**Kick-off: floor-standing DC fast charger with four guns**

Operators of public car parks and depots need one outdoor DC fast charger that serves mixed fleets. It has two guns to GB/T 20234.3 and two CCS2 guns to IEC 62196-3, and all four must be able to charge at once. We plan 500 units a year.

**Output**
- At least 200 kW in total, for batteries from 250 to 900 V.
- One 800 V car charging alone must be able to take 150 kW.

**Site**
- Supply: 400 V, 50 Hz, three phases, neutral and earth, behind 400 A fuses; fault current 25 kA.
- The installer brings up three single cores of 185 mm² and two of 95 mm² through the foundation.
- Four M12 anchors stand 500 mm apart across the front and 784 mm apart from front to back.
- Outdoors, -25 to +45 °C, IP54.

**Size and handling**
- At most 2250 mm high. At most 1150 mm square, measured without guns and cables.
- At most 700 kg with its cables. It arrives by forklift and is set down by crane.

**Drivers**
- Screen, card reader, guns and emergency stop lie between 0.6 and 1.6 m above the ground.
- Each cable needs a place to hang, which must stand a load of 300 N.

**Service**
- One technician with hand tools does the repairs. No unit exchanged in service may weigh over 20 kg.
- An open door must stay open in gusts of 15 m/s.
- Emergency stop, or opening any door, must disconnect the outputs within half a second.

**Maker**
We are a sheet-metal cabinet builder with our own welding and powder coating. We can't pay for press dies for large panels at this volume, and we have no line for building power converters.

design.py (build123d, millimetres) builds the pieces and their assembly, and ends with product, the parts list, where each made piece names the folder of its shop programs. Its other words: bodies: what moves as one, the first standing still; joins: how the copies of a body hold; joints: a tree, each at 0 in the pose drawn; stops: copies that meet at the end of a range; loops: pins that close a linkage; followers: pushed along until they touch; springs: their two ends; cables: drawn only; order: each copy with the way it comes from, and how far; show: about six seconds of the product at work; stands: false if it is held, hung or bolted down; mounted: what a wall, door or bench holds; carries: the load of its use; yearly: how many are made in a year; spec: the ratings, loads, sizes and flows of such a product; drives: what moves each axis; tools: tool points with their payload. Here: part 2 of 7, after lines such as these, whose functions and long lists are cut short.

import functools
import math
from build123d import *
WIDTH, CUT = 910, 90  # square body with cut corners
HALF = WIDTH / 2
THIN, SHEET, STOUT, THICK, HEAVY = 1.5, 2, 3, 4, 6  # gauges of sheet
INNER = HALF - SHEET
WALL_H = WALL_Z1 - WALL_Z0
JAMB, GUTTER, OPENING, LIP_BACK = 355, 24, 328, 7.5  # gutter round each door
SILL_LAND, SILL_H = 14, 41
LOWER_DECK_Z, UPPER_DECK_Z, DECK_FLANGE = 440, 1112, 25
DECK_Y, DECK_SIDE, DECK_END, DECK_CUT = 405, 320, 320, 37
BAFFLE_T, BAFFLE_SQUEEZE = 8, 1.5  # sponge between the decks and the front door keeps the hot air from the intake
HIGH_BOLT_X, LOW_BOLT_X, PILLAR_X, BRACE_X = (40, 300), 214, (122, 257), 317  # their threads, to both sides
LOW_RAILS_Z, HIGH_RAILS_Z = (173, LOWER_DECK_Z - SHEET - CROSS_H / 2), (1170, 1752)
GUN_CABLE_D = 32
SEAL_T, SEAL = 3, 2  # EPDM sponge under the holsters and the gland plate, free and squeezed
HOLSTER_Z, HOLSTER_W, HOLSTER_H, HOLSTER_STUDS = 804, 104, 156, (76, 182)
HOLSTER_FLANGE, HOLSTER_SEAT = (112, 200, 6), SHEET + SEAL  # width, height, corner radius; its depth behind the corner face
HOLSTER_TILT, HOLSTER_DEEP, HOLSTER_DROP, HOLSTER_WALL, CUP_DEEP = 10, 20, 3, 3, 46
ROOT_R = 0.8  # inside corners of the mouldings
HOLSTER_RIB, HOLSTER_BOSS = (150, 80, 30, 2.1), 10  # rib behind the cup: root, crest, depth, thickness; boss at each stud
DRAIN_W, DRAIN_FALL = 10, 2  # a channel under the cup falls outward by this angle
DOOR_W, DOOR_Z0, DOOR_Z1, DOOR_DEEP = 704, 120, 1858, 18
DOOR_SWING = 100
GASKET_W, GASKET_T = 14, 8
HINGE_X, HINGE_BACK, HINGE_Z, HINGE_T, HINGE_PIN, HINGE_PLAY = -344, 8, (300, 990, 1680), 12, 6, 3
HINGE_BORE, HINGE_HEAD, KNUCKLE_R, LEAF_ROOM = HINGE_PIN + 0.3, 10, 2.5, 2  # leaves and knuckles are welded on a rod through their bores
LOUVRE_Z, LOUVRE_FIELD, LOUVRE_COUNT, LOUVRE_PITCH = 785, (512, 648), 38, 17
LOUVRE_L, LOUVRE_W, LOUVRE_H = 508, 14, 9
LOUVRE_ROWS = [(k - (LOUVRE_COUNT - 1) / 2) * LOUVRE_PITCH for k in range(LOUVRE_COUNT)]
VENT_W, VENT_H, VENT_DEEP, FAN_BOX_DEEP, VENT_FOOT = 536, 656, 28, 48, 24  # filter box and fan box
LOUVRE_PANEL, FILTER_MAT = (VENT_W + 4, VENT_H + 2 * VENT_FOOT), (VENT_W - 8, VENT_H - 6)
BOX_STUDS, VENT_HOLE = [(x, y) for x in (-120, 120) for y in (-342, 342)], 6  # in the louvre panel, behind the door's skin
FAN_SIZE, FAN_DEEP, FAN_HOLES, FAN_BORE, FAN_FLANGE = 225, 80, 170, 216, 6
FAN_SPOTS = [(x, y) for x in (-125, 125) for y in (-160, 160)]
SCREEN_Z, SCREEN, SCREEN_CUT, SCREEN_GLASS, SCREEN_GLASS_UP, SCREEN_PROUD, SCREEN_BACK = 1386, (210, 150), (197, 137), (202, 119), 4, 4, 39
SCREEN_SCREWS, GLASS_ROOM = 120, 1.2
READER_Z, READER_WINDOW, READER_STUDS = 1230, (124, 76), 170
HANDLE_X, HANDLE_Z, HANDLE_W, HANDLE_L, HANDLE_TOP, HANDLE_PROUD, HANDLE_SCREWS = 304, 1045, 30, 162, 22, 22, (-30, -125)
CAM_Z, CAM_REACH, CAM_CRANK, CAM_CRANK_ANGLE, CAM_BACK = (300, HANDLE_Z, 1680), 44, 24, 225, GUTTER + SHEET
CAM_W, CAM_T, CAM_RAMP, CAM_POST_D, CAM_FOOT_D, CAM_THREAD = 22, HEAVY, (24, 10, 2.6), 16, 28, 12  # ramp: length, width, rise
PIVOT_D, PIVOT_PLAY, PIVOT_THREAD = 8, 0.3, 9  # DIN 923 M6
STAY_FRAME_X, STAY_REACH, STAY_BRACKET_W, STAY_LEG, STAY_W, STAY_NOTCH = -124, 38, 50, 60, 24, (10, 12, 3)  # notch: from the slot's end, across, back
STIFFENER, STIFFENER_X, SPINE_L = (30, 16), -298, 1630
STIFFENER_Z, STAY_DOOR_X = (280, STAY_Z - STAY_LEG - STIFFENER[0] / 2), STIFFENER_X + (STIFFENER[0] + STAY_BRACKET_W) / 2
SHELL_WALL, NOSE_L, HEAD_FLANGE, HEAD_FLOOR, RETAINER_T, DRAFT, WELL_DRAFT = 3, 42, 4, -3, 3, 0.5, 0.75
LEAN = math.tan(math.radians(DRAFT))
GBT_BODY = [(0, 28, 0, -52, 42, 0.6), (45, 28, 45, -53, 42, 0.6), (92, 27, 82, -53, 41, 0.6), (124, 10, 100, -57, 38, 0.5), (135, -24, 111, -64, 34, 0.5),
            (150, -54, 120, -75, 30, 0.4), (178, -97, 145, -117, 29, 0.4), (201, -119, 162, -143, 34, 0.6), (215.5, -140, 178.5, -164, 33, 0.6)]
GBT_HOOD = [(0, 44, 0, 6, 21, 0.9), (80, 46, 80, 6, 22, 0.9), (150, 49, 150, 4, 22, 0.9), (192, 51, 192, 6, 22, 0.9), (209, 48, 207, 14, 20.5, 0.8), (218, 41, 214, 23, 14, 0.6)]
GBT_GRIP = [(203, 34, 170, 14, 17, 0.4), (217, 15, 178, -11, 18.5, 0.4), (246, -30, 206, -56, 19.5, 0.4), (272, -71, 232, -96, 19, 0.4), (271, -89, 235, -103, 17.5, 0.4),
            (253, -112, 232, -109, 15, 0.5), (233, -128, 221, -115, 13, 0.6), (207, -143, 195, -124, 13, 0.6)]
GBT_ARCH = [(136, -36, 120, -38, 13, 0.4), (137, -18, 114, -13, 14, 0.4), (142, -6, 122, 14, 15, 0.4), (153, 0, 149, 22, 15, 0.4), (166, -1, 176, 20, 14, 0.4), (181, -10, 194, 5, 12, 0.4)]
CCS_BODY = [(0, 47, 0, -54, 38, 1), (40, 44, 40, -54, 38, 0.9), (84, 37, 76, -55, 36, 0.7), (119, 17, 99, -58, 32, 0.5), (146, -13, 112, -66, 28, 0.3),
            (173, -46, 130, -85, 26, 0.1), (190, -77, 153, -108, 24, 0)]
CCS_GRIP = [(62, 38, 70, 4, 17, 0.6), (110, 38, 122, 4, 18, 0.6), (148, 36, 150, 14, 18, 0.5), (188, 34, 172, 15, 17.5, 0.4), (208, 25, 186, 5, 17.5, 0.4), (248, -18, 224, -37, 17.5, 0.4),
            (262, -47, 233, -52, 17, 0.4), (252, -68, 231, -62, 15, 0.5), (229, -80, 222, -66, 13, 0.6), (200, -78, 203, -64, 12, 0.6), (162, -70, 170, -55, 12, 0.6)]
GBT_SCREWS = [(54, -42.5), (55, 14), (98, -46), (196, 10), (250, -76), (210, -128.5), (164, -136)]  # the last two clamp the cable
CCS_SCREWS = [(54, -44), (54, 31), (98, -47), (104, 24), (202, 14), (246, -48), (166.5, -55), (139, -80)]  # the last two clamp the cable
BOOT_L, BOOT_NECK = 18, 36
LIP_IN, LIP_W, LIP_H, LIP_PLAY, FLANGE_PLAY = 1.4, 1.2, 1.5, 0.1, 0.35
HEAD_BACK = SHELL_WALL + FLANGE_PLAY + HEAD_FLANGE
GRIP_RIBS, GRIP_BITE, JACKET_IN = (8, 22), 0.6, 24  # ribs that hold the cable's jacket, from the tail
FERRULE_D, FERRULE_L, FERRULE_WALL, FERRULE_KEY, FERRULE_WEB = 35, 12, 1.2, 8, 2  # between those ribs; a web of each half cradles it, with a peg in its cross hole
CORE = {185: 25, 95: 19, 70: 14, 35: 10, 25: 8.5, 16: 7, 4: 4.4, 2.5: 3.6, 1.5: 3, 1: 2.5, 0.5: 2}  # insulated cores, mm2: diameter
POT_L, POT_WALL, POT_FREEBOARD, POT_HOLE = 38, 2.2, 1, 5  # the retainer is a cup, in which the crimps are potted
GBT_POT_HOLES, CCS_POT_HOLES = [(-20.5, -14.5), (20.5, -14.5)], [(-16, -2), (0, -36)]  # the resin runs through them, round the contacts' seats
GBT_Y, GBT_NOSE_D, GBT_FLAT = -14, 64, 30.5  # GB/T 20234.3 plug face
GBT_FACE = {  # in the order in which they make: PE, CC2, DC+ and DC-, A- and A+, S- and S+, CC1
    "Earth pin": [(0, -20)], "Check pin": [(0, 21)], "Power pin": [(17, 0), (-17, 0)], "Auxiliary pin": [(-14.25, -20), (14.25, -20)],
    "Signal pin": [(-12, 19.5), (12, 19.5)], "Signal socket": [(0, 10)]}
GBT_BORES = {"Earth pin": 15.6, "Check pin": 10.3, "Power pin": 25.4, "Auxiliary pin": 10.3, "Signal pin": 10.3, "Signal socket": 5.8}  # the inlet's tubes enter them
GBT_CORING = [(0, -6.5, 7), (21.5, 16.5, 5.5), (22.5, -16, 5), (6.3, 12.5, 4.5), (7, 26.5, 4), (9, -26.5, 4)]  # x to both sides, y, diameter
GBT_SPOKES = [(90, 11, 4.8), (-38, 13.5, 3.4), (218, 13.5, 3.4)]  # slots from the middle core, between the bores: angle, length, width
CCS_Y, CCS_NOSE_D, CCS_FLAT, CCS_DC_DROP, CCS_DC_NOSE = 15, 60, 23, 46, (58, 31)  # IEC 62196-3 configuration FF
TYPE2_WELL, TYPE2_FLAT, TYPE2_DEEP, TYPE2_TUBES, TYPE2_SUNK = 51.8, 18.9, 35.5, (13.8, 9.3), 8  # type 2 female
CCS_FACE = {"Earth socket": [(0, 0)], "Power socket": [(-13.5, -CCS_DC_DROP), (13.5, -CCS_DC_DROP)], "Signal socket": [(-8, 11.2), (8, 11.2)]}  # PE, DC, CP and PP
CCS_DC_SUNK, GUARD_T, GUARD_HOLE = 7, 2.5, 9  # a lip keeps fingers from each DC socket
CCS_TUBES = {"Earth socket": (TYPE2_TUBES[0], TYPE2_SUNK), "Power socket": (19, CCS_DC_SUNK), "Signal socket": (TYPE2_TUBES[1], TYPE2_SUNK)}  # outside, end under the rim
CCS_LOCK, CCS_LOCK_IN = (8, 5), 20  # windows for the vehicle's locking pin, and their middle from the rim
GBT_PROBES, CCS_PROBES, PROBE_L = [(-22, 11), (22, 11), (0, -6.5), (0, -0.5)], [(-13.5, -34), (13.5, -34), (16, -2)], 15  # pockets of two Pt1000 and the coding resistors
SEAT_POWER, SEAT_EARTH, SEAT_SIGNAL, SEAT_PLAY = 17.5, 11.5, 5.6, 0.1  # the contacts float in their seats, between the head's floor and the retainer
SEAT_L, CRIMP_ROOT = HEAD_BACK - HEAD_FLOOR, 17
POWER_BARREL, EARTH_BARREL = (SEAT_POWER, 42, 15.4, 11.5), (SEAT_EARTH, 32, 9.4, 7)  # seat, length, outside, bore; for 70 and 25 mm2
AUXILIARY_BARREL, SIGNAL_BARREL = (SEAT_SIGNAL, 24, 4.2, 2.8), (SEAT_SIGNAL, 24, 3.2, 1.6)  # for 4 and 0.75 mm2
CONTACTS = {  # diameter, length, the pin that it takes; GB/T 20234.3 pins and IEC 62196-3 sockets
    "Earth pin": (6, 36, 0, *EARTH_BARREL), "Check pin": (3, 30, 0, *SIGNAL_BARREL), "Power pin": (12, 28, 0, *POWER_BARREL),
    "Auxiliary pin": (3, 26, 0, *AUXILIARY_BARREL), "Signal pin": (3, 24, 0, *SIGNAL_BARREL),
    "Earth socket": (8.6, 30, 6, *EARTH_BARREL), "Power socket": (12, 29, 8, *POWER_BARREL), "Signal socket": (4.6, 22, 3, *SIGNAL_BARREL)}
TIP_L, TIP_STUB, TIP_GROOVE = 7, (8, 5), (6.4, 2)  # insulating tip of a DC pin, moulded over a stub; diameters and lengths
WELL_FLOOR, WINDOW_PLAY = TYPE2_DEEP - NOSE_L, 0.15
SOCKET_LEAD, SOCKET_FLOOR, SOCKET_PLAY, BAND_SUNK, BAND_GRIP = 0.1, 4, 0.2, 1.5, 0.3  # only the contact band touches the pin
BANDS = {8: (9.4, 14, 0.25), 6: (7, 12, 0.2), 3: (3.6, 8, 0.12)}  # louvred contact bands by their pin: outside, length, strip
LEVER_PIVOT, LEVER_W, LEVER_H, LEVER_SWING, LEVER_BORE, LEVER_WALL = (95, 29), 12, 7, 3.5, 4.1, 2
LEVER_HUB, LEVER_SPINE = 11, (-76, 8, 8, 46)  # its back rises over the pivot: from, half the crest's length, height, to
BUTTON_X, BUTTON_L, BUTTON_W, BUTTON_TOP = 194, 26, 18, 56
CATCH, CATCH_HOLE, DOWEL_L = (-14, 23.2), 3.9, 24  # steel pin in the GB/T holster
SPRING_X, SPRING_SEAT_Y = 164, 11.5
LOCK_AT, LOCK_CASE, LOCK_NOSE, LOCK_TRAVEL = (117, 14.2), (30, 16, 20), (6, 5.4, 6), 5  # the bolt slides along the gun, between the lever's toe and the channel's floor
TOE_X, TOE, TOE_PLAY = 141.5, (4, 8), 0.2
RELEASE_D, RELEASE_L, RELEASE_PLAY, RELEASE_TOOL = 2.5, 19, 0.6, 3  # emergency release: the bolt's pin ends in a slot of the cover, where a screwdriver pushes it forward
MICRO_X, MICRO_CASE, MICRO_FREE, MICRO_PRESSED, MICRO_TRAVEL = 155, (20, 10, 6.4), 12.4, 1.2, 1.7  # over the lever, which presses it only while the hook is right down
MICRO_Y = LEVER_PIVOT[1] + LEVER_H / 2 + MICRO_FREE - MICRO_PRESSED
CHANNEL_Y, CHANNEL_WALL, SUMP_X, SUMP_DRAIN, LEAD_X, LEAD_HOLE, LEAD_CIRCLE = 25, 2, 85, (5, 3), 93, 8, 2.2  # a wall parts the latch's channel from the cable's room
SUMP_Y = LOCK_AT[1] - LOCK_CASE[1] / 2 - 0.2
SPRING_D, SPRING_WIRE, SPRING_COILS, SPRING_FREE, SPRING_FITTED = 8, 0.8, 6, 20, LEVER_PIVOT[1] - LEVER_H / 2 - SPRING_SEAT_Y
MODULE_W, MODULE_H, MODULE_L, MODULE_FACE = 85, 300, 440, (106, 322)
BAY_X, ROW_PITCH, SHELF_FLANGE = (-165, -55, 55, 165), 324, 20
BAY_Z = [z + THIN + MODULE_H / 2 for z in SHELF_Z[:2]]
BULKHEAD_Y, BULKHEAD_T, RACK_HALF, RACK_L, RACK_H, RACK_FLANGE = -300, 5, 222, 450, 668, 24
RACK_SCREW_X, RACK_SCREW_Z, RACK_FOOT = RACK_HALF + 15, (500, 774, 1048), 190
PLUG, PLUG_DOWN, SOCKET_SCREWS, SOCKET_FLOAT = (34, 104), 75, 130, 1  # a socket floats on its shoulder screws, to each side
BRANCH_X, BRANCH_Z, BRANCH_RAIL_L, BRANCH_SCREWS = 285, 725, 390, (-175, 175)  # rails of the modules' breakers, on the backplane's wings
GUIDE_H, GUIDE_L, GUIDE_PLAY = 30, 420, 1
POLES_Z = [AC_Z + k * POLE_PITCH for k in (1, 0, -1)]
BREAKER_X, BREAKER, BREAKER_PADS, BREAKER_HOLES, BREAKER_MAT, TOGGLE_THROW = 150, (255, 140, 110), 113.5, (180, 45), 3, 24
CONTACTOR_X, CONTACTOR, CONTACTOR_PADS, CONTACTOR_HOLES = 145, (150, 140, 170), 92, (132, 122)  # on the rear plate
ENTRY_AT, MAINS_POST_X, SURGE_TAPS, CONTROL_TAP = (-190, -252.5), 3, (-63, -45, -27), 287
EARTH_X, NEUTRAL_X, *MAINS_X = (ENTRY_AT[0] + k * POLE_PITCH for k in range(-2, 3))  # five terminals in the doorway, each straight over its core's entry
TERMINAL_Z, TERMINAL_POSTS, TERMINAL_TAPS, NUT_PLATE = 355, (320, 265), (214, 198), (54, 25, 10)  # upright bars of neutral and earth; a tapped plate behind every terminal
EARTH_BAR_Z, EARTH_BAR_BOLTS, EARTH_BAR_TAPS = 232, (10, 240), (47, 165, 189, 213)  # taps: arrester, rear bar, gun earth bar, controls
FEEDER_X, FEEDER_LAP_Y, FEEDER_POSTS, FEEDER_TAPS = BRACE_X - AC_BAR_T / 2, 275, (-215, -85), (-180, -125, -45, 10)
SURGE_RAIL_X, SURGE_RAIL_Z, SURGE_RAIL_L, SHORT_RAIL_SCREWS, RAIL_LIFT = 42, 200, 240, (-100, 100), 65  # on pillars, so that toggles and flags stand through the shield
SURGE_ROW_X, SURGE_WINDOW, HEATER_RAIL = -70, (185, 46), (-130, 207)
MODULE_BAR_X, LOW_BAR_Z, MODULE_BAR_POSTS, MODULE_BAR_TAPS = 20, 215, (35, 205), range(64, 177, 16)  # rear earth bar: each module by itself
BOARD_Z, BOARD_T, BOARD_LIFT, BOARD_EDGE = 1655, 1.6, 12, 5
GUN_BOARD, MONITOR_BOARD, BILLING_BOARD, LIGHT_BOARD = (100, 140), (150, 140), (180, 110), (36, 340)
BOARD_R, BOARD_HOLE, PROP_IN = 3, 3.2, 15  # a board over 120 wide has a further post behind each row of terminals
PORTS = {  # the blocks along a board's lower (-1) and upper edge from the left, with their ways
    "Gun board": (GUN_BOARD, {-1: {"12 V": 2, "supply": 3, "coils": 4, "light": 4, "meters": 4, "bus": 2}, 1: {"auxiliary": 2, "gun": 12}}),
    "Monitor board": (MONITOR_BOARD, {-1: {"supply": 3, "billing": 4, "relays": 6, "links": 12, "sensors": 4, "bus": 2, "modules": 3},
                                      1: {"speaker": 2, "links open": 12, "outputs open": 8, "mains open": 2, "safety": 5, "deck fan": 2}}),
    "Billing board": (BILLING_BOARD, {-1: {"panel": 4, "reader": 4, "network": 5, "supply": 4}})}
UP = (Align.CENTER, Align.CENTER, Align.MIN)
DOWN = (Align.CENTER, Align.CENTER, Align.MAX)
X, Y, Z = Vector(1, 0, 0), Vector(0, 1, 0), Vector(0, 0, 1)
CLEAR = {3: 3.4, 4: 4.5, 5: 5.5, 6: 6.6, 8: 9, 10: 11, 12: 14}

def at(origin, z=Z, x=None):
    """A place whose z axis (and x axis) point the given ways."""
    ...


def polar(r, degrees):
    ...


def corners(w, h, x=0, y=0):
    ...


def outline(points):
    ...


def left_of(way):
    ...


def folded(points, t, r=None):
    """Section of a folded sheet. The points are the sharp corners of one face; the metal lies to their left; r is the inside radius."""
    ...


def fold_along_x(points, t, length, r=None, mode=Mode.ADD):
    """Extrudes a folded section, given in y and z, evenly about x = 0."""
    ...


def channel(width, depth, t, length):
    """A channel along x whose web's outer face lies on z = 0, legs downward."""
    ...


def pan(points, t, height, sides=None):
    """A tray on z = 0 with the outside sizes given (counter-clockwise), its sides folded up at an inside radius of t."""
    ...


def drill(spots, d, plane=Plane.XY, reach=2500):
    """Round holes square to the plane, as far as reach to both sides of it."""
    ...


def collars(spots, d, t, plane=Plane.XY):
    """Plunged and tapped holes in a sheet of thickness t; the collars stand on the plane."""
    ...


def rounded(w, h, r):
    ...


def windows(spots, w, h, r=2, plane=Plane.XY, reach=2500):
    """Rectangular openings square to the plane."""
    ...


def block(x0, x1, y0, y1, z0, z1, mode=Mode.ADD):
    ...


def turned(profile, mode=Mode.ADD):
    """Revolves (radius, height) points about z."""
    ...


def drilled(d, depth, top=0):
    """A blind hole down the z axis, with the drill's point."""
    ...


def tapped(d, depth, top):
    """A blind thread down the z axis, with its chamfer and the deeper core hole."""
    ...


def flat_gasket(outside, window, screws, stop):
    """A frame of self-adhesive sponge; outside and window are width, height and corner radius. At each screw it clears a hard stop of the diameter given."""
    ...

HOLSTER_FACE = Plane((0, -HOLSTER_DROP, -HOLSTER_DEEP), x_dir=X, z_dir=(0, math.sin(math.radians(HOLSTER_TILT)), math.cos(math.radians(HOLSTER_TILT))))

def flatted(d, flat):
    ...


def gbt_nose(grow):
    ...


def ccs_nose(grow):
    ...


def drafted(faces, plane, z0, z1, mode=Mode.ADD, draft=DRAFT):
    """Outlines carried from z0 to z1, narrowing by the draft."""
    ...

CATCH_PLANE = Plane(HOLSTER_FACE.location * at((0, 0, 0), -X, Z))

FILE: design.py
def holster_form(nose, height, catch, grow):
    """The sunk, sloping face, the cup for the gun's nose with its drain, and the latch's tunnel: their room, or, grown by the wall, their outside."""
    cup, top, floor = Plane(HOLSTER_FACE.location * Pos(0, height)), -1 if grow else 1, -CUP_DEEP - grow
    mouth = Plane.XY.offset(-HOLSTER_SEAT) * rounded(HOLSTER_W + 2 * grow, HOLSTER_H + 2 * grow, 4 + grow)
    deep = Plane((0, -3.5, -48)) * rounded(HOLSTER_W - 26 + 2 * grow, HOLSTER_H - 13 + 2 * grow, 4 + grow)
    low, sections = min(face.bounding_box().min.Y for face in nose(0.5)), []
    for z in (top, floor + 1):
        fall = (z + CUP_DEEP) * math.tan(math.radians(HOLSTER_TILT + DRAIN_FALL)) + grow
        sections.append((cup.offset(z) * Pos(0, low + 2 - fall / 2) * rounded(DRAIN_W + 2 * grow + 4 * LEAN * z, fall + 4, 1 + grow / 2)).outer_wire())
    with BuildPart() as form:
        add(Solid.make_loft([mouth.outer_wire(), deep.outer_wire()], True).split(HOLSTER_FACE.offset(-grow), Keep.TOP))
        drafted(nose(0.5 + grow), cup, top, floor)
        add(Solid.make_loft(sections, True))
        if catch:
            drafted([Pos(0, CATCH[1] + 6) * rounded(18 + 2 * grow, 30 + 2 * grow, 1 + grow)], HOLSTER_FACE, top, -32 - grow)
        bottom, *_, slope = form.faces().filter_by(HOLSTER_FACE).sort_by(Axis(cup.origin, cup.z_dir))
        fillet(bottom.edges() + slope.outer_wire().edges(), ROOT_R + grow / 2)
        if grow:  # the cup's root carries the gun
            fillet(slope.inner_wires().edges(), grow / 2)
    return form.part


def holster(nose, height, catch):
    """The flange's rim and holes lean with the cup, along which the mould opens."""
    outside, room = (holster_form(nose, height, catch, grow) for grow in (HOLSTER_WALL, 0))
    (root, crest, depth, thick), pull = HOLSTER_RIB, HOLSTER_FACE.z_dir
    sections = [HOLSTER_FACE.offset(-z) * rounded(thick - 2 * LEAN * z, length, 0) for z, length in ((HOLSTER_WALL / 2, root), (depth, crest))]
    with BuildPart() as part:
        with BuildSketch(Plane.XY.offset(-HOLSTER_SEAT)):
            RectangleRounded(*HOLSTER_FLANGE)
            with GridLocations(*HOLSTER_STUDS, 2, 2):
                Circle(CLEAR[6] / 2, mode=Mode.SUBTRACT)
        extrude(amount=HOLSTER_WALL / pull.Z, dir=-pull)
        with BuildSketch(Plane.XY.offset(-HOLSTER_SEAT)):
            with GridLocations(*HOLSTER_STUDS, 2, 2):
                Circle(HOLSTER_BOSS / 2)
                Circle(CLEAR[6] / 2, mode=Mode.SUBTRACT)
        extrude(amount=SEAL / pull.Z, dir=pull)
        add(outside)
        loft(sections, ruled=True)
        add(room, mode=Mode.SUBTRACT)
        if catch:
            drill([CATCH], CATCH_HOLE, CATCH_PLANE, 14)
    return part.part


def make_gbt_holster():
    return holster(gbt_nose, GBT_Y, True)


def make_ccs_holster():
    return holster(ccs_nose, CCS_Y, False)


def make_holster_gasket():
    return flat_gasket(HOLSTER_FLANGE, (HOLSTER_W, HOLSTER_H, 4), corners(*HOLSTER_STUDS), HOLSTER_BOSS)


# ======================================================================== Doors: seen from inside, z = 0 on the outer face, heights from the floor

LEAF_Z = [z + up for z in HINGE_Z for up in (-HINGE_T, HINGE_T + HINGE_PLAY)]  # a leaf under and over each knuckle


def door(screen):
    with BuildPart() as leaf:
        pan(corners(DOOR_W, DOOR_Z1 - DOOR_Z0, 0, (DOOR_Z0 + DOOR_Z1) / 2), SHEET, DOOR_DEEP)
        windows([(0, LOUVRE_Z)], *LOUVRE_FIELD, 1)
        drill([(-HANDLE_X, HANDLE_Z)], 22.4)
        drill([(-HANDLE_X, HANDLE_Z + y) for y in HANDLE_SCREWS], CLEAR[5])
        for z in LEAF_Z:  # the side swings past the hinge leaves
            block(DOOR_W / 2 - 2 * SHEET, DOOR_W, z - LEAF_ROOM, z + HINGE_T + LEAF_ROOM, 0, DOOR_DEEP, Mode.SUBTRACT)
        if screen:
            windows([(0, SCREEN_Z)], *SCREEN_CUT, 1)
            drill([(s * READER_STUDS / 2, READER_Z) for s in (-1, 1)], 4)
            extrude(Pos(0, READER_Z) * diamond(0.6), amount=SHEET, dir=Z, mode=Mode.SUBTRACT)
    return leaf.part


def make_front_door():
    return door(True)


def make_rear_door():
    return door(False)


def diamond(grow):
    w, h = READER_WINDOW[0] / 2 + 3, READER_WINDOW[1] / 2 + 1
    w, h = w * (1 + grow / h), h + grow
    face = outline([(w, 0), (0, h), (-w, 0), (0, -h)])
    return face.fillet_2d(3, face.vertices())


def make_reader_window():
    """Lets the card reader's field through the steel door."""
    with BuildPart() as window:
        extrude(diamond(8), amount=SHEET)
        extrude(diamond(0), amount=-SHEET - 0.5)
        extrude(Plane.XY.offset(SHEET) * diamond(-1.8), amount=-SHEET - 0.5, mode=Mode.SUBTRACT)
        fillet(window.edges().filter_by(Plane.XY).filter_by_position(Axis.Z, -0.6, -0.4), ROOT_R)
    return window.part


SEAL_LINE = (2 * OPENING + SHEET, WALL_H - 2 * SILL_H + SHEET)  # the middle of the gutter's lip


def gasket_strip(length):
    """Self-adhesive EPDM sponge; the four strips of a door are bonded at the corners."""
    with BuildPart() as strip:
        Box(length, GASKET_W, GASKET_T, align=UP)
    return strip.part


def make_upright_gasket():
    return gasket_strip(SEAL_LINE[1] - GASKET_W)


def make_cross_gasket():
    return gasket_strip(SEAL_LINE[0] + GASKET_W)


def make_deck_baffle():
    """Its back, at y = 0, is stuck to a deck's flange. Its front follows the door: spine, filter box, nuts and latch rod."""
    skin, panel, rod = INNER - DECK_Y, LOUVRE_PANEL[0] / 2, HANDLE_X - CAM_CRANK + 17
    with BuildPart() as baffle:
        block(-OPENING, OPENING, GASKET_T - skin, 0, 0, BAFFLE_T)
        block(GASKET_W / 2 - OPENING, OPENING - GASKET_W / 2, -skin - BAFFLE_SQUEEZE, 0, 0, BAFFLE_T)
        notches = [(-panel, panel, THIN + SHEET - BAFFLE_SQUEEZE), (panel, rod, skin - BAFFLE_T), (-OPENING, STIFFENER_X + STIFFENER[0] / 2, GASKET_T),
                   (STIFFENER_X - STIFFENER[0] / 2, STIFFENER_X + STIFFENER[0] / 2, STIFFENER[1] - BAFFLE_SQUEEZE)]
        notches += [(x - 11, x + 11, 16) for x, y in BOX_STUDS if y > 0]
        for x0, x1, deep in notches:
            block(x0, x1, -2 * skin, deep - skin, 0, BAFFLE_T, Mode.SUBTRACT)
    return baffle.part


def make_corner_baffle():
    """Stuck on a deck's ear, it fills the corner post; the origin is the uncut corner of the square."""
    jamb, lip, gutter, wall, cut = HALF - JAMB - SHEET, HALF - OPENING, GUTTER + SHEET, 2 * SHEET, CUT + STOUT
    with BuildPart() as baffle:
        extrude(outline([(cut - SHEET, SHEET), (jamb, SHEET), (jamb, gutter), (lip, gutter), (lip, lip), (wall, lip), (wall, cut - wall)]), amount=BAFFLE_T, dir=Z)
    return baffle.part


def make_door_rib():
    with BuildPart() as rib:
        channel(*STIFFENER, THIN, -2 * STIFFENER_X - STIFFENER[0])
    return rib.part


def make_door_spine():
    with BuildPart() as spine:
        channel(*STIFFENER, THIN, SPINE_L)
    return spine.part


def make_hinge_knuckle():
    with BuildPart() as knuckle:
        extrude(rounded(HINGE_T, HINGE_T, KNUCKLE_R), amount=HINGE_T)
        drill([(0, 0)], HINGE_BORE)
    return knuckle.part


def make_hinge_pin():
    r, head, length = HINGE_PIN / 2, HINGE_HEAD / 2, 3 * HINGE_T + HINGE_PLAY + 3
    with BuildPart() as pin:
        turned([(0, -length), (r - 1, -length), (r, 2 - length), (r, 0), (head, 0), (head, 2.5), (head - 0.5, 3), (0, 3)])
    return pin.part


def make_cam_post():
    with BuildPart() as post:
        Cylinder(CAM_POST_D / 2, CAM_BACK - SHEET, align=UP)
        chamfer(post.edges().group_by(Axis.Z)[-1], 0.5)
        Cylinder(CAM_FOOT_D / 2, STOUT, align=UP)  # foot, welded to the skin
        tapped(6, CAM_THREAD, CAM_BACK - SHEET)
    return post.part


def cam(hole):
    """Seen from inside: the tongue reaches behind the post, the crank takes the rod."""
    crank, (length, width, rise) = polar(CAM_CRANK, 180 - CAM_CRANK_ANGLE), CAM_RAMP
    with BuildPart() as part:
        with BuildSketch():
            SlotCenterPoint((CAM_W / 4 - CAM_REACH / 2, 0), (0, 0), CAM_W)
            SlotCenterPoint(crank / 2, crank, 16)
            add(hole, mode=Mode.SUBTRACT)
        extrude(amount=CAM_T)
        drill([crank], 6)  # tapped M6
        ramp = outline([(CAM_W / 2 - width, 0), (CAM_W / 2, 0), (CAM_W / 2, rise)])  # draws the door onto its gasket
        extrude(Plane.YZ.offset(-CAM_REACH) * ramp, amount=length, dir=X, mode=Mode.SUBTRACT)
    return part.part


def make_handle_cam():
    return cam(rounded(8.1, 8.1, 0))


def make_end_cam():
    return cam(Face(Wire.make_circle(PIVOT_D / 2 + 0.1)))


def make_latch_rod():
    with BuildPart() as rod:
        extrude(Pos(0, (CAM_Z[0] + CAM_Z[2]) / 2 - HANDLE_Z) * rounded(16, CAM_Z[2] - CAM_Z[0] + 18, 6), amount=STOUT)
        drill([(0, z - HANDLE_Z) for z in CAM_Z], PIVOT_D + 0.2)
    return rod.part


HINGE_AT = Vector(HINGE_X, -HALF + HINGE_BACK)
STAY_ON_DOOR, STAY_ON_FRAME = Vector(STAY_DOOR_X, -INNER + STAY_REACH), Vector(STAY_FRAME_X, -INNER + GUTTER + STAY_REACH)


def make_door_stay():
    """Its slot ends on the frame's pivot when the door is fully open. Pushed aside, its notch takes the pivot and keeps the wind from shutting the door."""
    shut, (early, across, back) = (STAY_ON_FRAME - STAY_ON_DOOR).length - 4, STAY_NOTCH
    opened = (STAY_ON_FRAME - HINGE_AT - (STAY_ON_DOOR - HINGE_AT).rotate(Axis.Z, -DOOR_SWING)).length
    notch = opened - early
    with BuildPart() as stay:
        with BuildSketch():
            SlotCenterPoint((opened / 2, 0), (0, 0), STAY_W)
            with Locations((notch - back / 2, -across / 2)):
                RectangleRounded(STAY_W + back, STAY_W + across, PIVOT_D)
            for a, b in (((shut, 0), (opened, 0)), ((notch, 0), (notch, -across)), ((notch, -across), (notch - back, -across))):
                SlotCenterPoint((Vector(a) + b) / 2, b, PIVOT_D + 0.2, mode=Mode.SUBTRACT)
            Circle(PIVOT_D / 2 + 0.1, mode=Mode.SUBTRACT)
        extrude(amount=HEAVY)
    return stay.part


def make_louvre_panel():
    """Hoods open downward; z = 0 is the inner face. Its rim laps the door's opening all round."""
    l, w, h = LOUVRE_L / 2, LOUVRE_W / 2, LOUVRE_H
    a, b, c, d, e, f = (-l, -w, 0), (l, -w, 0), (l, w, 0), (-l, w, 0), (h - l, -w, h), (l - h, -w, h)
    hood = Solid(Shell([outline(p) for p in ((a, d, c, b), (a, b, f, e), (e, f, c, d), (b, c, f), (d, a, e))]))
    forms = [Pos(0, y) * hood for y in LOUVRE_ROWS]
    with BuildPart() as panel:
        extrude(rounded(*LOUVRE_PANEL, 0), amount=THIN)
        add([Pos(0, 0, THIN) * form for form in forms])
        add(forms, mode=Mode.SUBTRACT)
        drill(BOX_STUDS, 5)
    return panel.part


def vent_box(t, deep):
    """A shallow box, open toward the louvres at z = 0, with feet at top and bottom."""
    y, foot = VENT_H / 2 - t, VENT_H / 2 + VENT_FOOT
    fold_along_x([(-foot, 0), (-y, 0), (-y, deep - t), (y, deep - t), (y, 0), (foot, 0)], t, VENT_W - 4 * t)
    sides = folded([(VENT_W / 2, 0), (VENT_W / 2, deep), (-VENT_W / 2, deep), (-VENT_W / 2, 0)], t)
    extrude(Plane.XZ * sides, amount=VENT_H / 2 - 2 * t, both=True)
    drill(BOX_STUDS, VENT_HOLE)


def make_filter_box():
    with BuildPart() as box:
        vent_box(SHEET, VENT_DEEP)
        windows([(x, y) for x in (-172, 0, 172) for y in (-213, 0, 213)], 158, 199, 6)
    return box.part


def make_fan_box():
    with BuildPart() as box:
        vent_box(STOUT, FAN_BOX_DEEP)
        drill(FAN_SPOTS, FAN_BORE)
        collars([spot for x, y in FAN_SPOTS for spot in corners(FAN_HOLES, FAN_HOLES, x, y)], 5, STOUT, -Plane.XY.offset(FAN_BOX_DEEP - STOUT))
    return box.part


def board_holes(size, x=0, y=0):
    edges = [edge for board_size, blocks in PORTS.values() if board_size == size and size[0] > 120 for edge in blocks]
    return corners(size[0] - 2 * BOARD_EDGE, size[1] - 2 * BOARD_EDGE, x, y) + [(x, y + edge * (size[1] / 2 - PROP_IN)) for edge in edges]


def make_screen_clamp():
    """Its legs bear on the door while two screws draw the touch panel in; its back carries the billing board."""
    with BuildPart() as clamp:
        x = SCREEN[0] / 2 + 3
        extrude(Plane.XZ * folded([(x, 0), (x, SCREEN_BACK), (-x, SCREEN_BACK), (-x, 0)], SHEET), amount=60, both=True)
        drill([(s * SCREEN_SCREWS / 2, 0) for s in (-1, 1)], CLEAR[4])
        drill(board_holes(BILLING_BOARD), 4.2)  # clinch standoffs M3
    return clamp.part


# ======================================================================== Guns


def even(rows, step=14):
    """Stations at even steps, on curves that pass through the given ones and never overshoot them."""
    gaps = [(math.dist(a[:2], b[:2]) + math.dist(a[2:4], b[2:4])) / 2 for a, b in zip(rows, rows[1:])]
    rates = [[(v - u) / h for u, v in zip(a, b)] for a, b, h in zip(rows, rows[1:], gaps)]
    slopes = [rates[0], *([2 * p * q / (p + q) if p * q > 0 else 0 for p, q in zip(a, b)] for a, b in zip(rates, rates[1:])), rates[-1]]
    out, count = [], round(sum(gaps) / step)
    for i in range(count + 1):
        s, k = i * sum(gaps) / count, 0
        while k < len(gaps) - 1 and s > gaps[k]:
            s, k = s - gaps[k], k + 1
        t, h = s / gaps[k], gaps[k]
        out.append([(1 + 2 * t) * (1 - t) ** 2 * a + t * (1 - t) ** 2 * h * p + t * t * (3 - 2 * t) * b + t * t * (t - 1) * h * q
                    for a, b, p, q in zip(rows[k], rows[k + 1], slopes[k], slopes[k + 1])])
    return out


def limb(rows, wall=0):
    """Half of a limb, on z = 0; with a wall, the room inside it."""
    rows, wires = even(rows), []
    for end, inner in ((0, 1), (-1, -2)):
        part = wall / ((math.dist(rows[end][:2], rows[inner][:2]) + math.dist(rows[end][2:4], rows[inner][2:4])) / 2)
        rows[end] = [a + (b - a) * part for a, b in zip(rows[end], rows[inner])]
    for k, (x0, y0, x1, y1, width, full) in enumerate(rows):
        sunk = 0.5 if wall else 0
        middle, across = Vector(x0 + x1, y0 + y1, -2 * sunk) / 2, Vector(x1 - x0, y1 - y0) / 2
        across, high = across - across.normalized() * wall, width - wall + sunk
        side, crown = 0.63 + 0.37 * full, 0.53 + 0.45 * full
        top, up = 1.6 - side / 2, Z + left_of(across.normalized()) * LEAN * ((k == 0) - (k == len(rows) - 1))
        poles = [middle + across * s + up * high * h for s, h in ((-1, 0), (-0.98, side), (-crown, top), (crown, top), (0.98, side), (1, 0))]
        wires.append(Wire([Edge.make_bezier(*poles), Edge.make_line(poles[-1], poles[0])]))
    return Solid.make_loft(wires)


def tail(rows):
    """Where the cable leaves: z points along it."""
    x0, y0, x1, y1 = rows[-1][:4]
    return at(((x0 + x1) / 2, (y0 + y1) / 2, 0), (y0 - y1, x1 - x0, 0), Z)


def nose_plane(height):
    """The head's frame within a shell's."""
    return Plane((0, height, 0), x_dir=-Z, z_dir=X)


def boss(spot, d, z0=-1, bore=0):
    post = Solid.make_cone(d / 2, d / 2 + 0.6, 42, Plane((*spot, z0)))
    return post - Solid.make_cone(bore / 2, bore / 2 - 0.42, 42, Plane((*spot, z0))) if bore else post


def rib(x0, x1, y0, y1, z0=-1, z1=41, taper=-DRAFT):
    return Solid.extrude_taper(Plane.XY.offset(z0) * outline([(x0, y0), (x1, y0), (x1, y1), (x0, y1)]), Z * (z1 - z0), taper)


def limbs(gbt, wall):
    return [limb(rows, wall) for rows in ((GBT_BODY, GBT_HOOD, GBT_GRIP, GBT_ARCH) if gbt else (CCS_BODY, CCS_GRIP))]


@functools.cache
def shell_form(gbt, wall):
    first, *others = limbs(gbt, wall)
    return first.fuse(*others)


def rim_band(gbt, outer, inner, z0, z1):
    """A band round the parting line, between two depths into the wall."""
    soles = [[part.faces().filter_by(Plane.XY)[0] for part in limbs(gbt, wall)] for wall in (outer, inner)]
    return [Solid.extrude(Pos(0, 0, z0 - face.center().Z) * face, Z * (z1 - z0)) for face in (Sketch() + soles[0] - soles[1]).faces()]


def nose_window(gbt):
    """Where the head passes the front wall and the rib; the flats of the CCS nose get draft from the parting plane."""
    if gbt:
        return gbt_nose(WINDOW_PLAY)
    top, low, reach = CCS_FLAT + 0.25, -CCS_DC_DROP - CCS_DC_NOSE[1] / 2 - 0.25, CCS_NOSE_D
    lean = outline([(0, low), (reach, low + reach * LEAN), (reach, top - reach * LEAN), (0, top), (-reach, top - reach * LEAN), (-reach, low + reach * LEAN)])
    return [(face & lean).faces()[0] for face in ccs_nose(2 * WINDOW_PLAY)]


def latch_channel():
    """The ribs and cuts of the GB/T latch's channel. Its floor steps down to a sump that holds the lock and drains to both sides."""
    (x, y), (length, height, width), side, t = LOCK_AT, LOCK_CASE, LEVER_W / 2 + 0.5, CHANNEL_WALL
    back, shelf, end = x + length / 2 + 0.2, SPRING_SEAT_Y - 0.1, GBT_HOOD[-1][0] + 7
    floor = [(-1, CHANNEL_Y, 0), (SUMP_X, CHANNEL_Y, -t), (SUMP_X, SUMP_Y, -t), (back, SUMP_Y, t), (back, shelf, t), (end, shelf, 0)]
    section = outline([(u + aside, v - t) for u, v, aside in floor] + [(u, v) for u, v, _ in floor[::-1]])
    ribs = [*Solid.extrude_taper(Plane.XY.offset(-1) * section, Z * 42, -DRAFT).cut(Solid.make_cylinder(2.5, 50, Plane((*GBT_SCREWS[3], -2)))).solids()]  # a screw's boss stands in it
    ribs += [rib(TOE_X - 1, TOE_X + 1, -6, shelf - 1)]  # props the floor under the bolt
    ribs += [rib(x + u - 0.8, x + u + 0.8, SUMP_Y + 3, y + height / 2 + 2, side) for u in (-7, 7)] + [rib(x - length / 2 - 3, x - 7, y + 1, y + 2.6, side)]
    ribs += [rib(MICRO_X + u - 0.8, MICRO_X + u + 0.8, MICRO_Y - 9, BUTTON_TOP) for u in (-7, 7)] + [rib(MICRO_X - 12.5, MICRO_X + 12.5, MICRO_Y - 6, MICRO_Y - 4.4)]
    seats = [Solid.make_box(a + 0.1, b + 0.1, c / 2 + 0.05, Plane((u - a / 2 - 0.05, v - b / 2 - 0.05, 0)))
             for (u, v), (a, b, c) in ((LOCK_AT, LOCK_CASE), ((MICRO_X, MICRO_Y - MICRO_CASE[1] / 2), MICRO_CASE))]
    drain = rib(SUMP_X + 0.5, SUMP_X + 0.5 + SUMP_DRAIN[0], SUMP_Y + 0.5, SUMP_Y + 0.5 + SUMP_DRAIN[1], width / 2, 43, DRAFT)
    return ribs, [*seats, drain, Solid.make_cylinder(LEAD_HOLE / 2, t + 2, Plane((LEAD_X, SUMP_Y + 1, 0), z_dir=-Y))]


def shell_features(gbt, cover):
    """What half a gun has besides its outside: the lip, what is hollowed from the parting plane, and the screws' pockets."""
    screws, height, body = (GBT_SCREWS, GBT_Y, GBT_BODY) if gbt else (CCS_SCREWS, CCS_Y, CCS_BODY)
    groove, under, end = HEAD_BACK + RETAINER_T + FLANGE_PLAY, -LIP_H - 1, Plane(tail(body))  # the head's flange and the retainer lie between the front wall and a rib
    jacket = Solid.make_cylinder(GUN_CABLE_D / 2 - GRIP_BITE, JACKET_IN, end.offset(-JACKET_IN))
    inside = [boss(spot, 11) if cover else boss(spot, 7.5, bore=2.9) for spot in screws] + [rib(groove, groove + 1.5, -60, 60)]
    inside += [Plane(end.origin, end.z_dir, Z) * rib(-x - 0.8, -x + 0.8, -24, 24) - jacket for x in GRIP_RIBS]
    seat, ferrule = -sum(GRIP_RIBS) / 2, Solid.make_cylinder(FERRULE_D / 2 + WINDOW_PLAY, JACKET_IN, end.offset(-JACKET_IN))
    peg = tuple(end.offset(seat).origin)[:2]
    web = Plane(end.origin, end.z_dir, Z) * rib(seat - FERRULE_WEB / 2, seat + FERRULE_WEB / 2, -24, 24, FERRULE_D / 6) - ferrule - boss(peg, FERRULE_KEY - 3)
    inside += [*web.solids(), boss(peg, FERRULE_KEY - 0.2, FERRULE_D / 2 - FERRULE_WALL, 3.4)]
    cuts = [Solid.extrude(nose_plane(height).offset(-3) * face, X * (groove + 6)) for face in nose_window(gbt)] + [Solid.make_cylinder(BOOT_NECK / 2, 8, end.offset(-4))]
    if gbt:
        low, lift, side = LEVER_PIVOT[1] - LEVER_H / 2, LEVER_PIVOT[0] * math.tan(math.radians(LEVER_SWING)), LEVER_W / 2 + 0.5
        ribs, seats = latch_channel()
        inside += [boss(LEVER_PIVOT, 9, side - 0.2, 3), *ribs]
        x, y = screws[3]
        inside += [rib(x - 0.8, x + 0.8, y + 3, low - (x - LEVER_PIVOT[0]) * lift / LEVER_PIVOT[0] - 0.2)]  # the pressed button lands on it
        cuts += [rib(-3, groove + 3, low - 0.1, low + LEVER_H + lift + 0.1, under, side, DRAFT),  # stops the lever both ways
                 rib(BUTTON_X - BUTTON_L / 2 - 1, BUTTON_X + BUTTON_L / 2 + 2, low, BUTTON_TOP, under, BUTTON_W / 2 + 0.5, DRAFT),
                 Solid.make_cylinder(2.025, DOWEL_L / 2 + 0.1, Plane((*LEVER_PIVOT, 0))), *seats]
        if cover:
            x, y, half = LOCK_AT[0] + (LOCK_CASE[0] + LOCK_NOSE[0]) / 2, LOCK_AT[1], RELEASE_D / 2 + RELEASE_PLAY
            cuts += [rib(x - half, x + LOCK_TRAVEL + half + RELEASE_TOOL, y - half, y + half, side, 43, DRAFT)]
    hollows = [shell_form(gbt, SHELL_WALL).cut(*inside), *cuts]
    if not cover:
        return rim_band(gbt, LIP_IN, LIP_IN + LIP_W, -LIP_H, 0), hollows, []
    hollows += rim_band(gbt, LIP_IN - LIP_PLAY, SHELL_WALL + 1, -1, LIP_H + 2 * LIP_PLAY) + [Solid.make_cylinder(1.9, 4, Plane((*spot, 0))) for spot in screws]
    return [], hollows, [Solid.make_cone(3.6, 4.1, 40, Plane((*spot, 4))) for spot in screws]


def shell(gbt, cover):
    """Half a gun. The cover has the screws' heads and a rebate; the other half, mirrored, has their threads and the lip."""
    lip, hollows, pockets = shell_features(gbt, cover)
    with BuildPart() as half:
        add([shell_form(gbt, 0), *lip])
        for cut in hollows + pockets:
            add(cut, mode=Mode.SUBTRACT)
        if not cover:
            mirror(about=Plane.XY, mode=Mode.REPLACE)
    return half.part


def make_gbt_cover():
    return shell(True, True)


def make_gbt_shell():
    return shell(True, False)


def make_ccs_cover():
    return shell(False, True)


def make_ccs_shell():
    return shell(False, False)


def contact_seats(face, probes):
    """The outsides and the bores of the seats behind a head's floor."""
    seats = [(spot, CONTACTS[name][3] / 2, 1.2 if CONTACTS[name][3] == SEAT_SIGNAL else 1.8) for name, spots in face.items() for spot in spots] + [(spot, 1.52, 2.1) for spot in probes]
    return ([Solid.make_cone(r + wall, r + wall - 0.2, SEAT_L, Plane((*spot, HEAD_FLOOR))) for spot, r, wall in seats],
            [Solid.make_cone(r, r + 0.12, SEAT_L, Plane((*spot, HEAD_FLOOR))) for spot, r, _ in seats])


def head(nose, face, probes):
    """The nose points to -z. Behind the floor stand the contacts' seats and the pockets of the probes."""
    drafted(nose(0), Plane.XY, HEAD_BACK, -NOSE_L)
    drafted(nose(1.4), Plane.XY, HEAD_BACK, HEAD_BACK - HEAD_FLANGE)
    drafted(wells(nose), Plane.XY, HEAD_BACK, HEAD_FLOOR, Mode.SUBTRACT, WELL_DRAFT)
    walls, bores = contact_seats(face, probes)
    add(walls)
    add(bores, mode=Mode.SUBTRACT)
    for name, spots in face.items():
        drill(spots, CONTACTS[name][0] + 2 * SEAT_PLAY, Plane.XY.offset(HEAD_FLOOR), HEAD_FLOOR - WELL_FLOOR)


def wells(nose):
    if nose is gbt_nose:
        return gbt_nose(-2)
    _, oval, bridge = ccs_nose(-3)
    return [flatted(TYPE2_WELL + 0.6, TYPE2_FLAT + 0.3), oval, (bridge - Face(Wire.make_circle(TYPE2_WELL / 2 + 3))).face()]

def make_gbt_head():
    bores = [(GBT_FACE[name], d) for name, d in GBT_BORES.items()] + [(sorted({(-x, y), (x, y)}), d) for x, y, d in GBT_CORING]
    with BuildPart() as part:
        head(gbt_nose, GBT_FACE, GBT_PROBES)
        for spots, d in bores:
            with Locations(*[(*spot, -NOSE_L) for spot in spots]):
                Cone(d / 2, d / 2 - 0.42, TYPE2_DEEP, align=UP, mode=Mode.SUBTRACT)
        spokes = [Pos(*GBT_CORING[0][:2]) * Rot(0, 0, angle) * Pos(length / 2, 0) * rounded(length, width, 1.5) for angle, length, width in GBT_SPOKES]
        drafted(spokes, Plane.XY, -NOSE_L, WELL_FLOOR, Mode.SUBTRACT)
    return part.part


def lock_windows(reach):
    """At the top and at both sides, wherever a vehicle has its locking pin."""
    starts = ((Y, TYPE2_FLAT), (X, TYPE2_WELL / 2), (-X, TYPE2_WELL / 2))
    return [Solid.extrude_taper(Plane(out * (r - 1.5) + Z * (CCS_LOCK_IN - NOSE_L), out.cross(Z), out) * rounded(*CCS_LOCK, 1), out * reach, -1) for out, r in starts]


def guarded_bores(grow=0):
    """The room of each DC socket behind its lip, which opens toward the back."""
    r, lip = CONTACTS["Power socket"][0] / 2 + 2 * SEAT_PLAY + grow, CCS_DC_SUNK + GUARD_T - NOSE_L
    return [Solid.make_cone(r, r + 0.3, HEAD_FLOOR - lip, Plane((*spot, lip))) for spot in CCS_FACE["Power socket"]]


def make_ccs_head():
    with BuildPart() as part:
        head(ccs_nose, CCS_FACE, CCS_PROBES)
        drafted(wells(ccs_nose), Plane.XY, -NOSE_L, WELL_FLOOR, Mode.SUBTRACT, WELL_DRAFT)
        for name, (tube, sunk) in CCS_TUBES.items():
            bore = GUARD_HOLE / 2 if name == "Power socket" else CONTACTS[name][0] / 2 + SEAT_PLAY
            with Locations(*[(*spot, WELL_FLOOR) for spot in CCS_FACE[name]]):
                Cone(tube / 2 - 0.4, tube / 2, TYPE2_DEEP - sunk, align=DOWN)
                Cone(bore + 0.35, bore, TYPE2_DEEP - sunk, align=DOWN, mode=Mode.SUBTRACT)
        add([*guarded_bores(), *lock_windows(CCS_FLAT)], mode=Mode.SUBTRACT)
    return part.part


def retainer(nose, face, probes, holes):
    """Lies behind the contacts' collars and takes the push of plugging in; its skirt holds the potting."""
    with BuildPart() as cup:
        drafted(nose(1.4), Plane.XY, 0, RETAINER_T)
        drafted(nose(-0.4), Plane.XY, RETAINER_T, POT_L, draft=WELL_DRAFT)
        drafted(nose(-POT_WALL), Plane.XY, POT_L, RETAINER_T, Mode.SUBTRACT, WELL_DRAFT)
        for name, spots in face.items():
            drill(spots, CONTACTS[name][5] + 2 * SEAT_PLAY)
        drill(probes, 3.4)
        drill(holes, POT_HOLE)
    return cup.part


def make_gbt_retainer():
    return retainer(gbt_nose, GBT_FACE, GBT_PROBES, GBT_POT_HOLES)


def make_ccs_retainer():
    return retainer(ccs_nose, CCS_FACE, CCS_PROBES, CCS_POT_HOLES)


def potting(nose, face, probes, holes):
    """Poured with the nose down. It fills the head's back and the retainer, past the crimps and onto the cores' insulation."""
    back, leads = Plane.XY.offset(HEAD_BACK), {POWER_BARREL: CORE[70], EARTH_BARREL: CORE[25], AUXILIARY_BARREL: CORE[4], SIGNAL_BARREL: CORE[1.5]}
    with BuildPart() as resin:
        drafted(wells(nose), Plane.XY, HEAD_BACK, HEAD_FLOOR, draft=WELL_DRAFT)
        add(contact_seats(face, probes)[0], mode=Mode.SUBTRACT)
        with Locations(*[(*spot, HEAD_BACK) for spot in holes]):
            Cylinder(POT_HOLE / 2, RETAINER_T, align=UP)
        drafted(nose(-POT_WALL), back, POT_L, RETAINER_T, draft=WELL_DRAFT)
        split(bisect_by=back.offset(POT_L - POT_FREEBOARD), keep=Keep.BOTTOM)
        for name, spots in face.items():
            barrel, outside = CONTACTS[name][4:6]
            drill(spots, outside, Plane.XY.offset(HEAD_FLOOR), barrel)
            drill(spots, leads[CONTACTS[name][3:]])
        drill(probes, 3)
    return resin.part


def make_gbt_potting():
    return potting(gbt_nose, GBT_FACE, GBT_PROBES, GBT_POT_HOLES)


def make_ccs_potting():
    return potting(ccs_nose, CCS_FACE, CCS_PROBES, CCS_POT_HOLES)


def contact(d, length, socket, seat, barrel, outside, bore, tipped=False):
    """z = 0 is the shoulder that stops on the head's floor; the crimp barrel points to +z. A socket is counterbored for its contact band."""
    r, collar, tube = d / 2, (seat - SEAT_PLAY) / 2, outside / 2
    end = [*tip_stub(length), (r, -length)] if tipped else [(0, -length), (r - (0.1 if socket else 0.4), -length), (r, 1 - length)]
    with BuildPart() as part:
        turned(end + [(r, 0), (collar - 0.1, 0), (collar, 0.6), (collar, SEAT_L), (tube, SEAT_L), (tube, barrel), (0, barrel)])
        drilled(bore, barrel - CRIMP_ROOT, barrel)
        if socket:
            mouth, hole, ledge, floor = BANDS[socket][0] / 2, (socket + SOCKET_PLAY) / 2, BAND_SUNK + BANDS[socket][1] - length, -SOCKET_FLOOR
            turned([(0, -length), (mouth + SOCKET_LEAD, -length), (mouth, SOCKET_LEAD - length), (mouth, ledge), (hole, ledge + 0.6 * (mouth - hole)),
                    (hole, floor), (0, floor + 0.6 * hole)], Mode.SUBTRACT)
    return part.part


def tip_stub(length):
    """The grooved stub that keys an insulating tip, from the axis to the pin's shoulder."""
    (stub, reach), (neck, width) = TIP_STUB, TIP_GROOVE
    return [(d / 2, -length - z) for d, z in ((0, reach), (stub - 1, reach), (stub, reach - 0.5), (stub, width), (neck, width), (neck, 0))]


def make_power_pin():
    return contact(*CONTACTS["Power pin"], tipped=True)


def make_pin_tip():
    """Keeps a finger from the DC pin, and leads it into the socket."""
    d, length = CONTACTS["Power pin"][:2]
    end = -length - TIP_L
    with BuildPart() as tip:
        turned([*tip_stub(length), (d / 2, -length), (d / 2, end + 2.5), (d / 2 - 1.2, end + 0.2), (0, end)])
    return tip.part


def make_earth_pin():
    return contact(*CONTACTS["Earth pin"])


def make_check_pin():
    return contact(*CONTACTS["Check pin"])


def make_auxiliary_pin():
    return contact(*CONTACTS["Auxiliary pin"])


def make_signal_pin():
    return contact(*CONTACTS["Signal pin"])


def make_power_socket():
    return contact(*CONTACTS["Power socket"])


def make_earth_socket():
    return contact(*CONTACTS["Earth socket"])


def make_signal_socket():
    return contact(*CONTACTS["Signal socket"])


def make_cable_boot():
    bore, neck = GUN_CABLE_D / 2, BOOT_NECK / 2
    with BuildPart() as boot:
        turned([(bore, -6), (neck + 1, -6), (neck + 1, -SHELL_WALL), (neck, -SHELL_WALL), (neck, 0), (neck + 3, 0), (bore + 1.5, BOOT_L), (bore, BOOT_L)])
    return boot.part


def make_cable_ferrule():
    """Takes the pull and the twist of a gun's cable."""
    with BuildPart() as ferrule:
        Cylinder(FERRULE_D / 2, FERRULE_L)
        drill([(0, 0)], FERRULE_D - 2 * FERRULE_WALL)  # it is crimped into the jacket at six places
        drill([(0, 0)], FERRULE_KEY, Plane.YZ)
    return ferrule.part


def make_latch_lever():
    """A stainless investment casting, about its pivot: the hook at the front has a ramp that rides over the catch, the toe stands over the lock's bolt, the button at the back is a cup."""
    h, hook, wall, (front, crest, spine, back) = LEVER_H / 2, CATCH[0] - 2.3 - LEVER_PIVOT[0], LEVER_WALL, LEVER_SPINE
    button, top, sole = BUTTON_X - LEVER_PIVOT[0], BUTTON_TOP - LEVER_PIVOT[1], Plane((0, -h, 0), X, Y)
    with BuildPart() as lever:
        with BuildSketch():
            Polygon((hook - 11.5, h - 2), (hook - 12, -h), (hook - 2, -h - 5), (hook - 0.05, -h - 5), (hook, -h), (button, -h), (button, h),
                    (back, h), (crest, spine), (-crest, spine), (front, h), (hook - 8, h), align=None)
            Circle(LEVER_HUB / 2)
        extrude(amount=LEVER_W / 2, both=True)
        drafted([Pos(button, 0) * rounded(BUTTON_L, BUTTON_W, 4)], sole, 0, top + h)
        fillet(lever.edges().group_by(Axis.Y)[-1], 3)
        drafted([Pos(button, 0) * rounded(BUTTON_L - 2 * wall, BUTTON_W - 2 * wall, 2)], sole, 0, top + h - wall, Mode.SUBTRACT)
        fillet(lever.edges().filter_by_position(Axis.Y, top - wall - 0.1, top - wall + 0.1), 1)
        drafted([Pos(TOE_X - LEVER_PIVOT[0], 0) * rounded(*TOE, 0.5)], sole, 0, LOCK_AT[1] + LOCK_NOSE[1] / 2 + TOE_PLAY + h - LEVER_PIVOT[1])
        with Locations(at((SPRING_X - LEVER_PIVOT[0], -h, 0), -Y)):
            Cone(2.8, 2.4, 3, align=UP)  # guides the spring
        drill([(0, 0)], LEVER_BORE)  # reamed in a jig that locates on hook and toe
    return lever.part


def make_latch_spring():
    with BuildPart() as spring:
        turned(corners(SPRING_WIRE, SPRING_FITTED, (SPRING_D - SPRING_WIRE) / 2, SPRING_FITTED / 2))
    return spring.part


# ======================================================================== Module rack

RACK_Z = LOWER_DECK_Z + RACK_H / 2
BAYS = [(x, z) for x in BAY_X for z in BAY_Z]  # a column of two is one group


def make_rack_side():
    with BuildPart() as side:
        pan(corners(RACK_L, RACK_H), STOUT, RACK_FLANGE)
        for s in (-1, 1):
            collars([(z - RACK_Z, RACK_SCREW_X - RACK_HALF) for z in RACK_SCREW_Z], 5, STOUT, Plane(X * s * (STOUT - RACK_L / 2), x_dir=Y * s, z_dir=X * s))
        drill([(RACK_FOOT, RACK_SCREW_X - RACK_HALF)], CLEAR[6], Plane.XZ)
    return side.part


def make_rack_shelf():
    with BuildPart() as shelf:
        pan(corners(2 * RACK_HALF, RACK_L - 20), SHEET, SHELF_FLANGE)
    return shelf.part


def make_module_guide():
    with BuildPart() as guide:
        channel(MODULE_W + GUIDE_PLAY + 2 * THIN, GUIDE_H, THIN, GUIDE_L)
    return guide.part


def make_backplane():
    with BuildPart() as plate:
        extrude(Pos(0, RACK_Z) * rounded(2 * (RACK_HALF + RACK_FLANGE), RACK_H - 4, 3), amount=HEAVY)
        extrude(Pos(0, BRANCH_Z) * rounded(2 * BRANCH_X + 40, BRANCH_RAIL_L, 3), amount=HEAVY)
        drill([(s * BRANCH_X, BRANCH_Z + z) for s in (-1, 1) for z in BRANCH_SCREWS], 5)  # tapped M5
        windows([(x, z - PLUG_DOWN) for x, z in BAYS], PLUG[0] + 7 + 2 * SOCKET_FLOAT, PLUG[1] + 9 + 2 * SOCKET_FLOAT, 1)
        drill([(x, z - PLUG_DOWN + s * SOCKET_SCREWS / 2) for x, z in BAYS for s in (-1, 1)], 5)  # tapped M5
        windows([(x, z + PLUG_DOWN + 5) for x, z in BAYS], MODULE_W + 8, 150, 6)
        windows([((a + b) / 2, z - PLUG_DOWN) for a, b in zip(BAY_X, BAY_X[1:]) for z in BAY_Z], 46, 120, 6)
        drill([(s * RACK_SCREW_X, z) for s in (-1, 1) for z in RACK_SCREW_Z], CLEAR[5])
    return plate.part


# ======================================================================== AC section: seen from its door, z = 0 on the plate, heights from the floor

LOW_PANEL_BOLTS = [(s * LOW_BOLT_X, z) for s in (-1, 1) for z in LOW_RAILS_Z]
MAINS_POSTS = [(MAINS_POST_X, z) for z in POLES_Z]
NEUTRAL_POSTS, EARTH_POSTS = [(NEUTRAL_X, z) for z in TERMINAL_POSTS], [(EARTH_X, z) for z in (TERMINAL_POSTS[0], EARTH_BAR_Z)]
EARTH_BOLTS, EARTH_TAPS = ([(x, EARTH_BAR_Z) for x in places] for places in (EARTH_BAR_BOLTS, EARTH_BAR_TAPS))
MODULE_EARTH_POSTS = [(MODULE_BAR_X + u, LOW_BAR_Z) for u in MODULE_BAR_POSTS]
SPREAD_POSTS = [(-x, z) for x in FEEDER_POSTS for z in POLES_Z]
SURGE_SCREWS, HEATER_SCREWS = ([(x + u, z) for u in SHORT_RAIL_SCREWS] for x, z in ((SURGE_RAIL_X, SURGE_RAIL_Z), HEATER_RAIL))
BREAKER_IN, BREAKER_OUT = BREAKER_X - BREAKER_PADS, BREAKER_X + BREAKER_PADS
CONTACTOR_IN, CONTACTOR_OUT = CONTACTOR_X + CONTACTOR_PADS, CONTACTOR_X - CONTACTOR_PADS
PAD_END = 12.5  # of a bar in the breaker's terminal
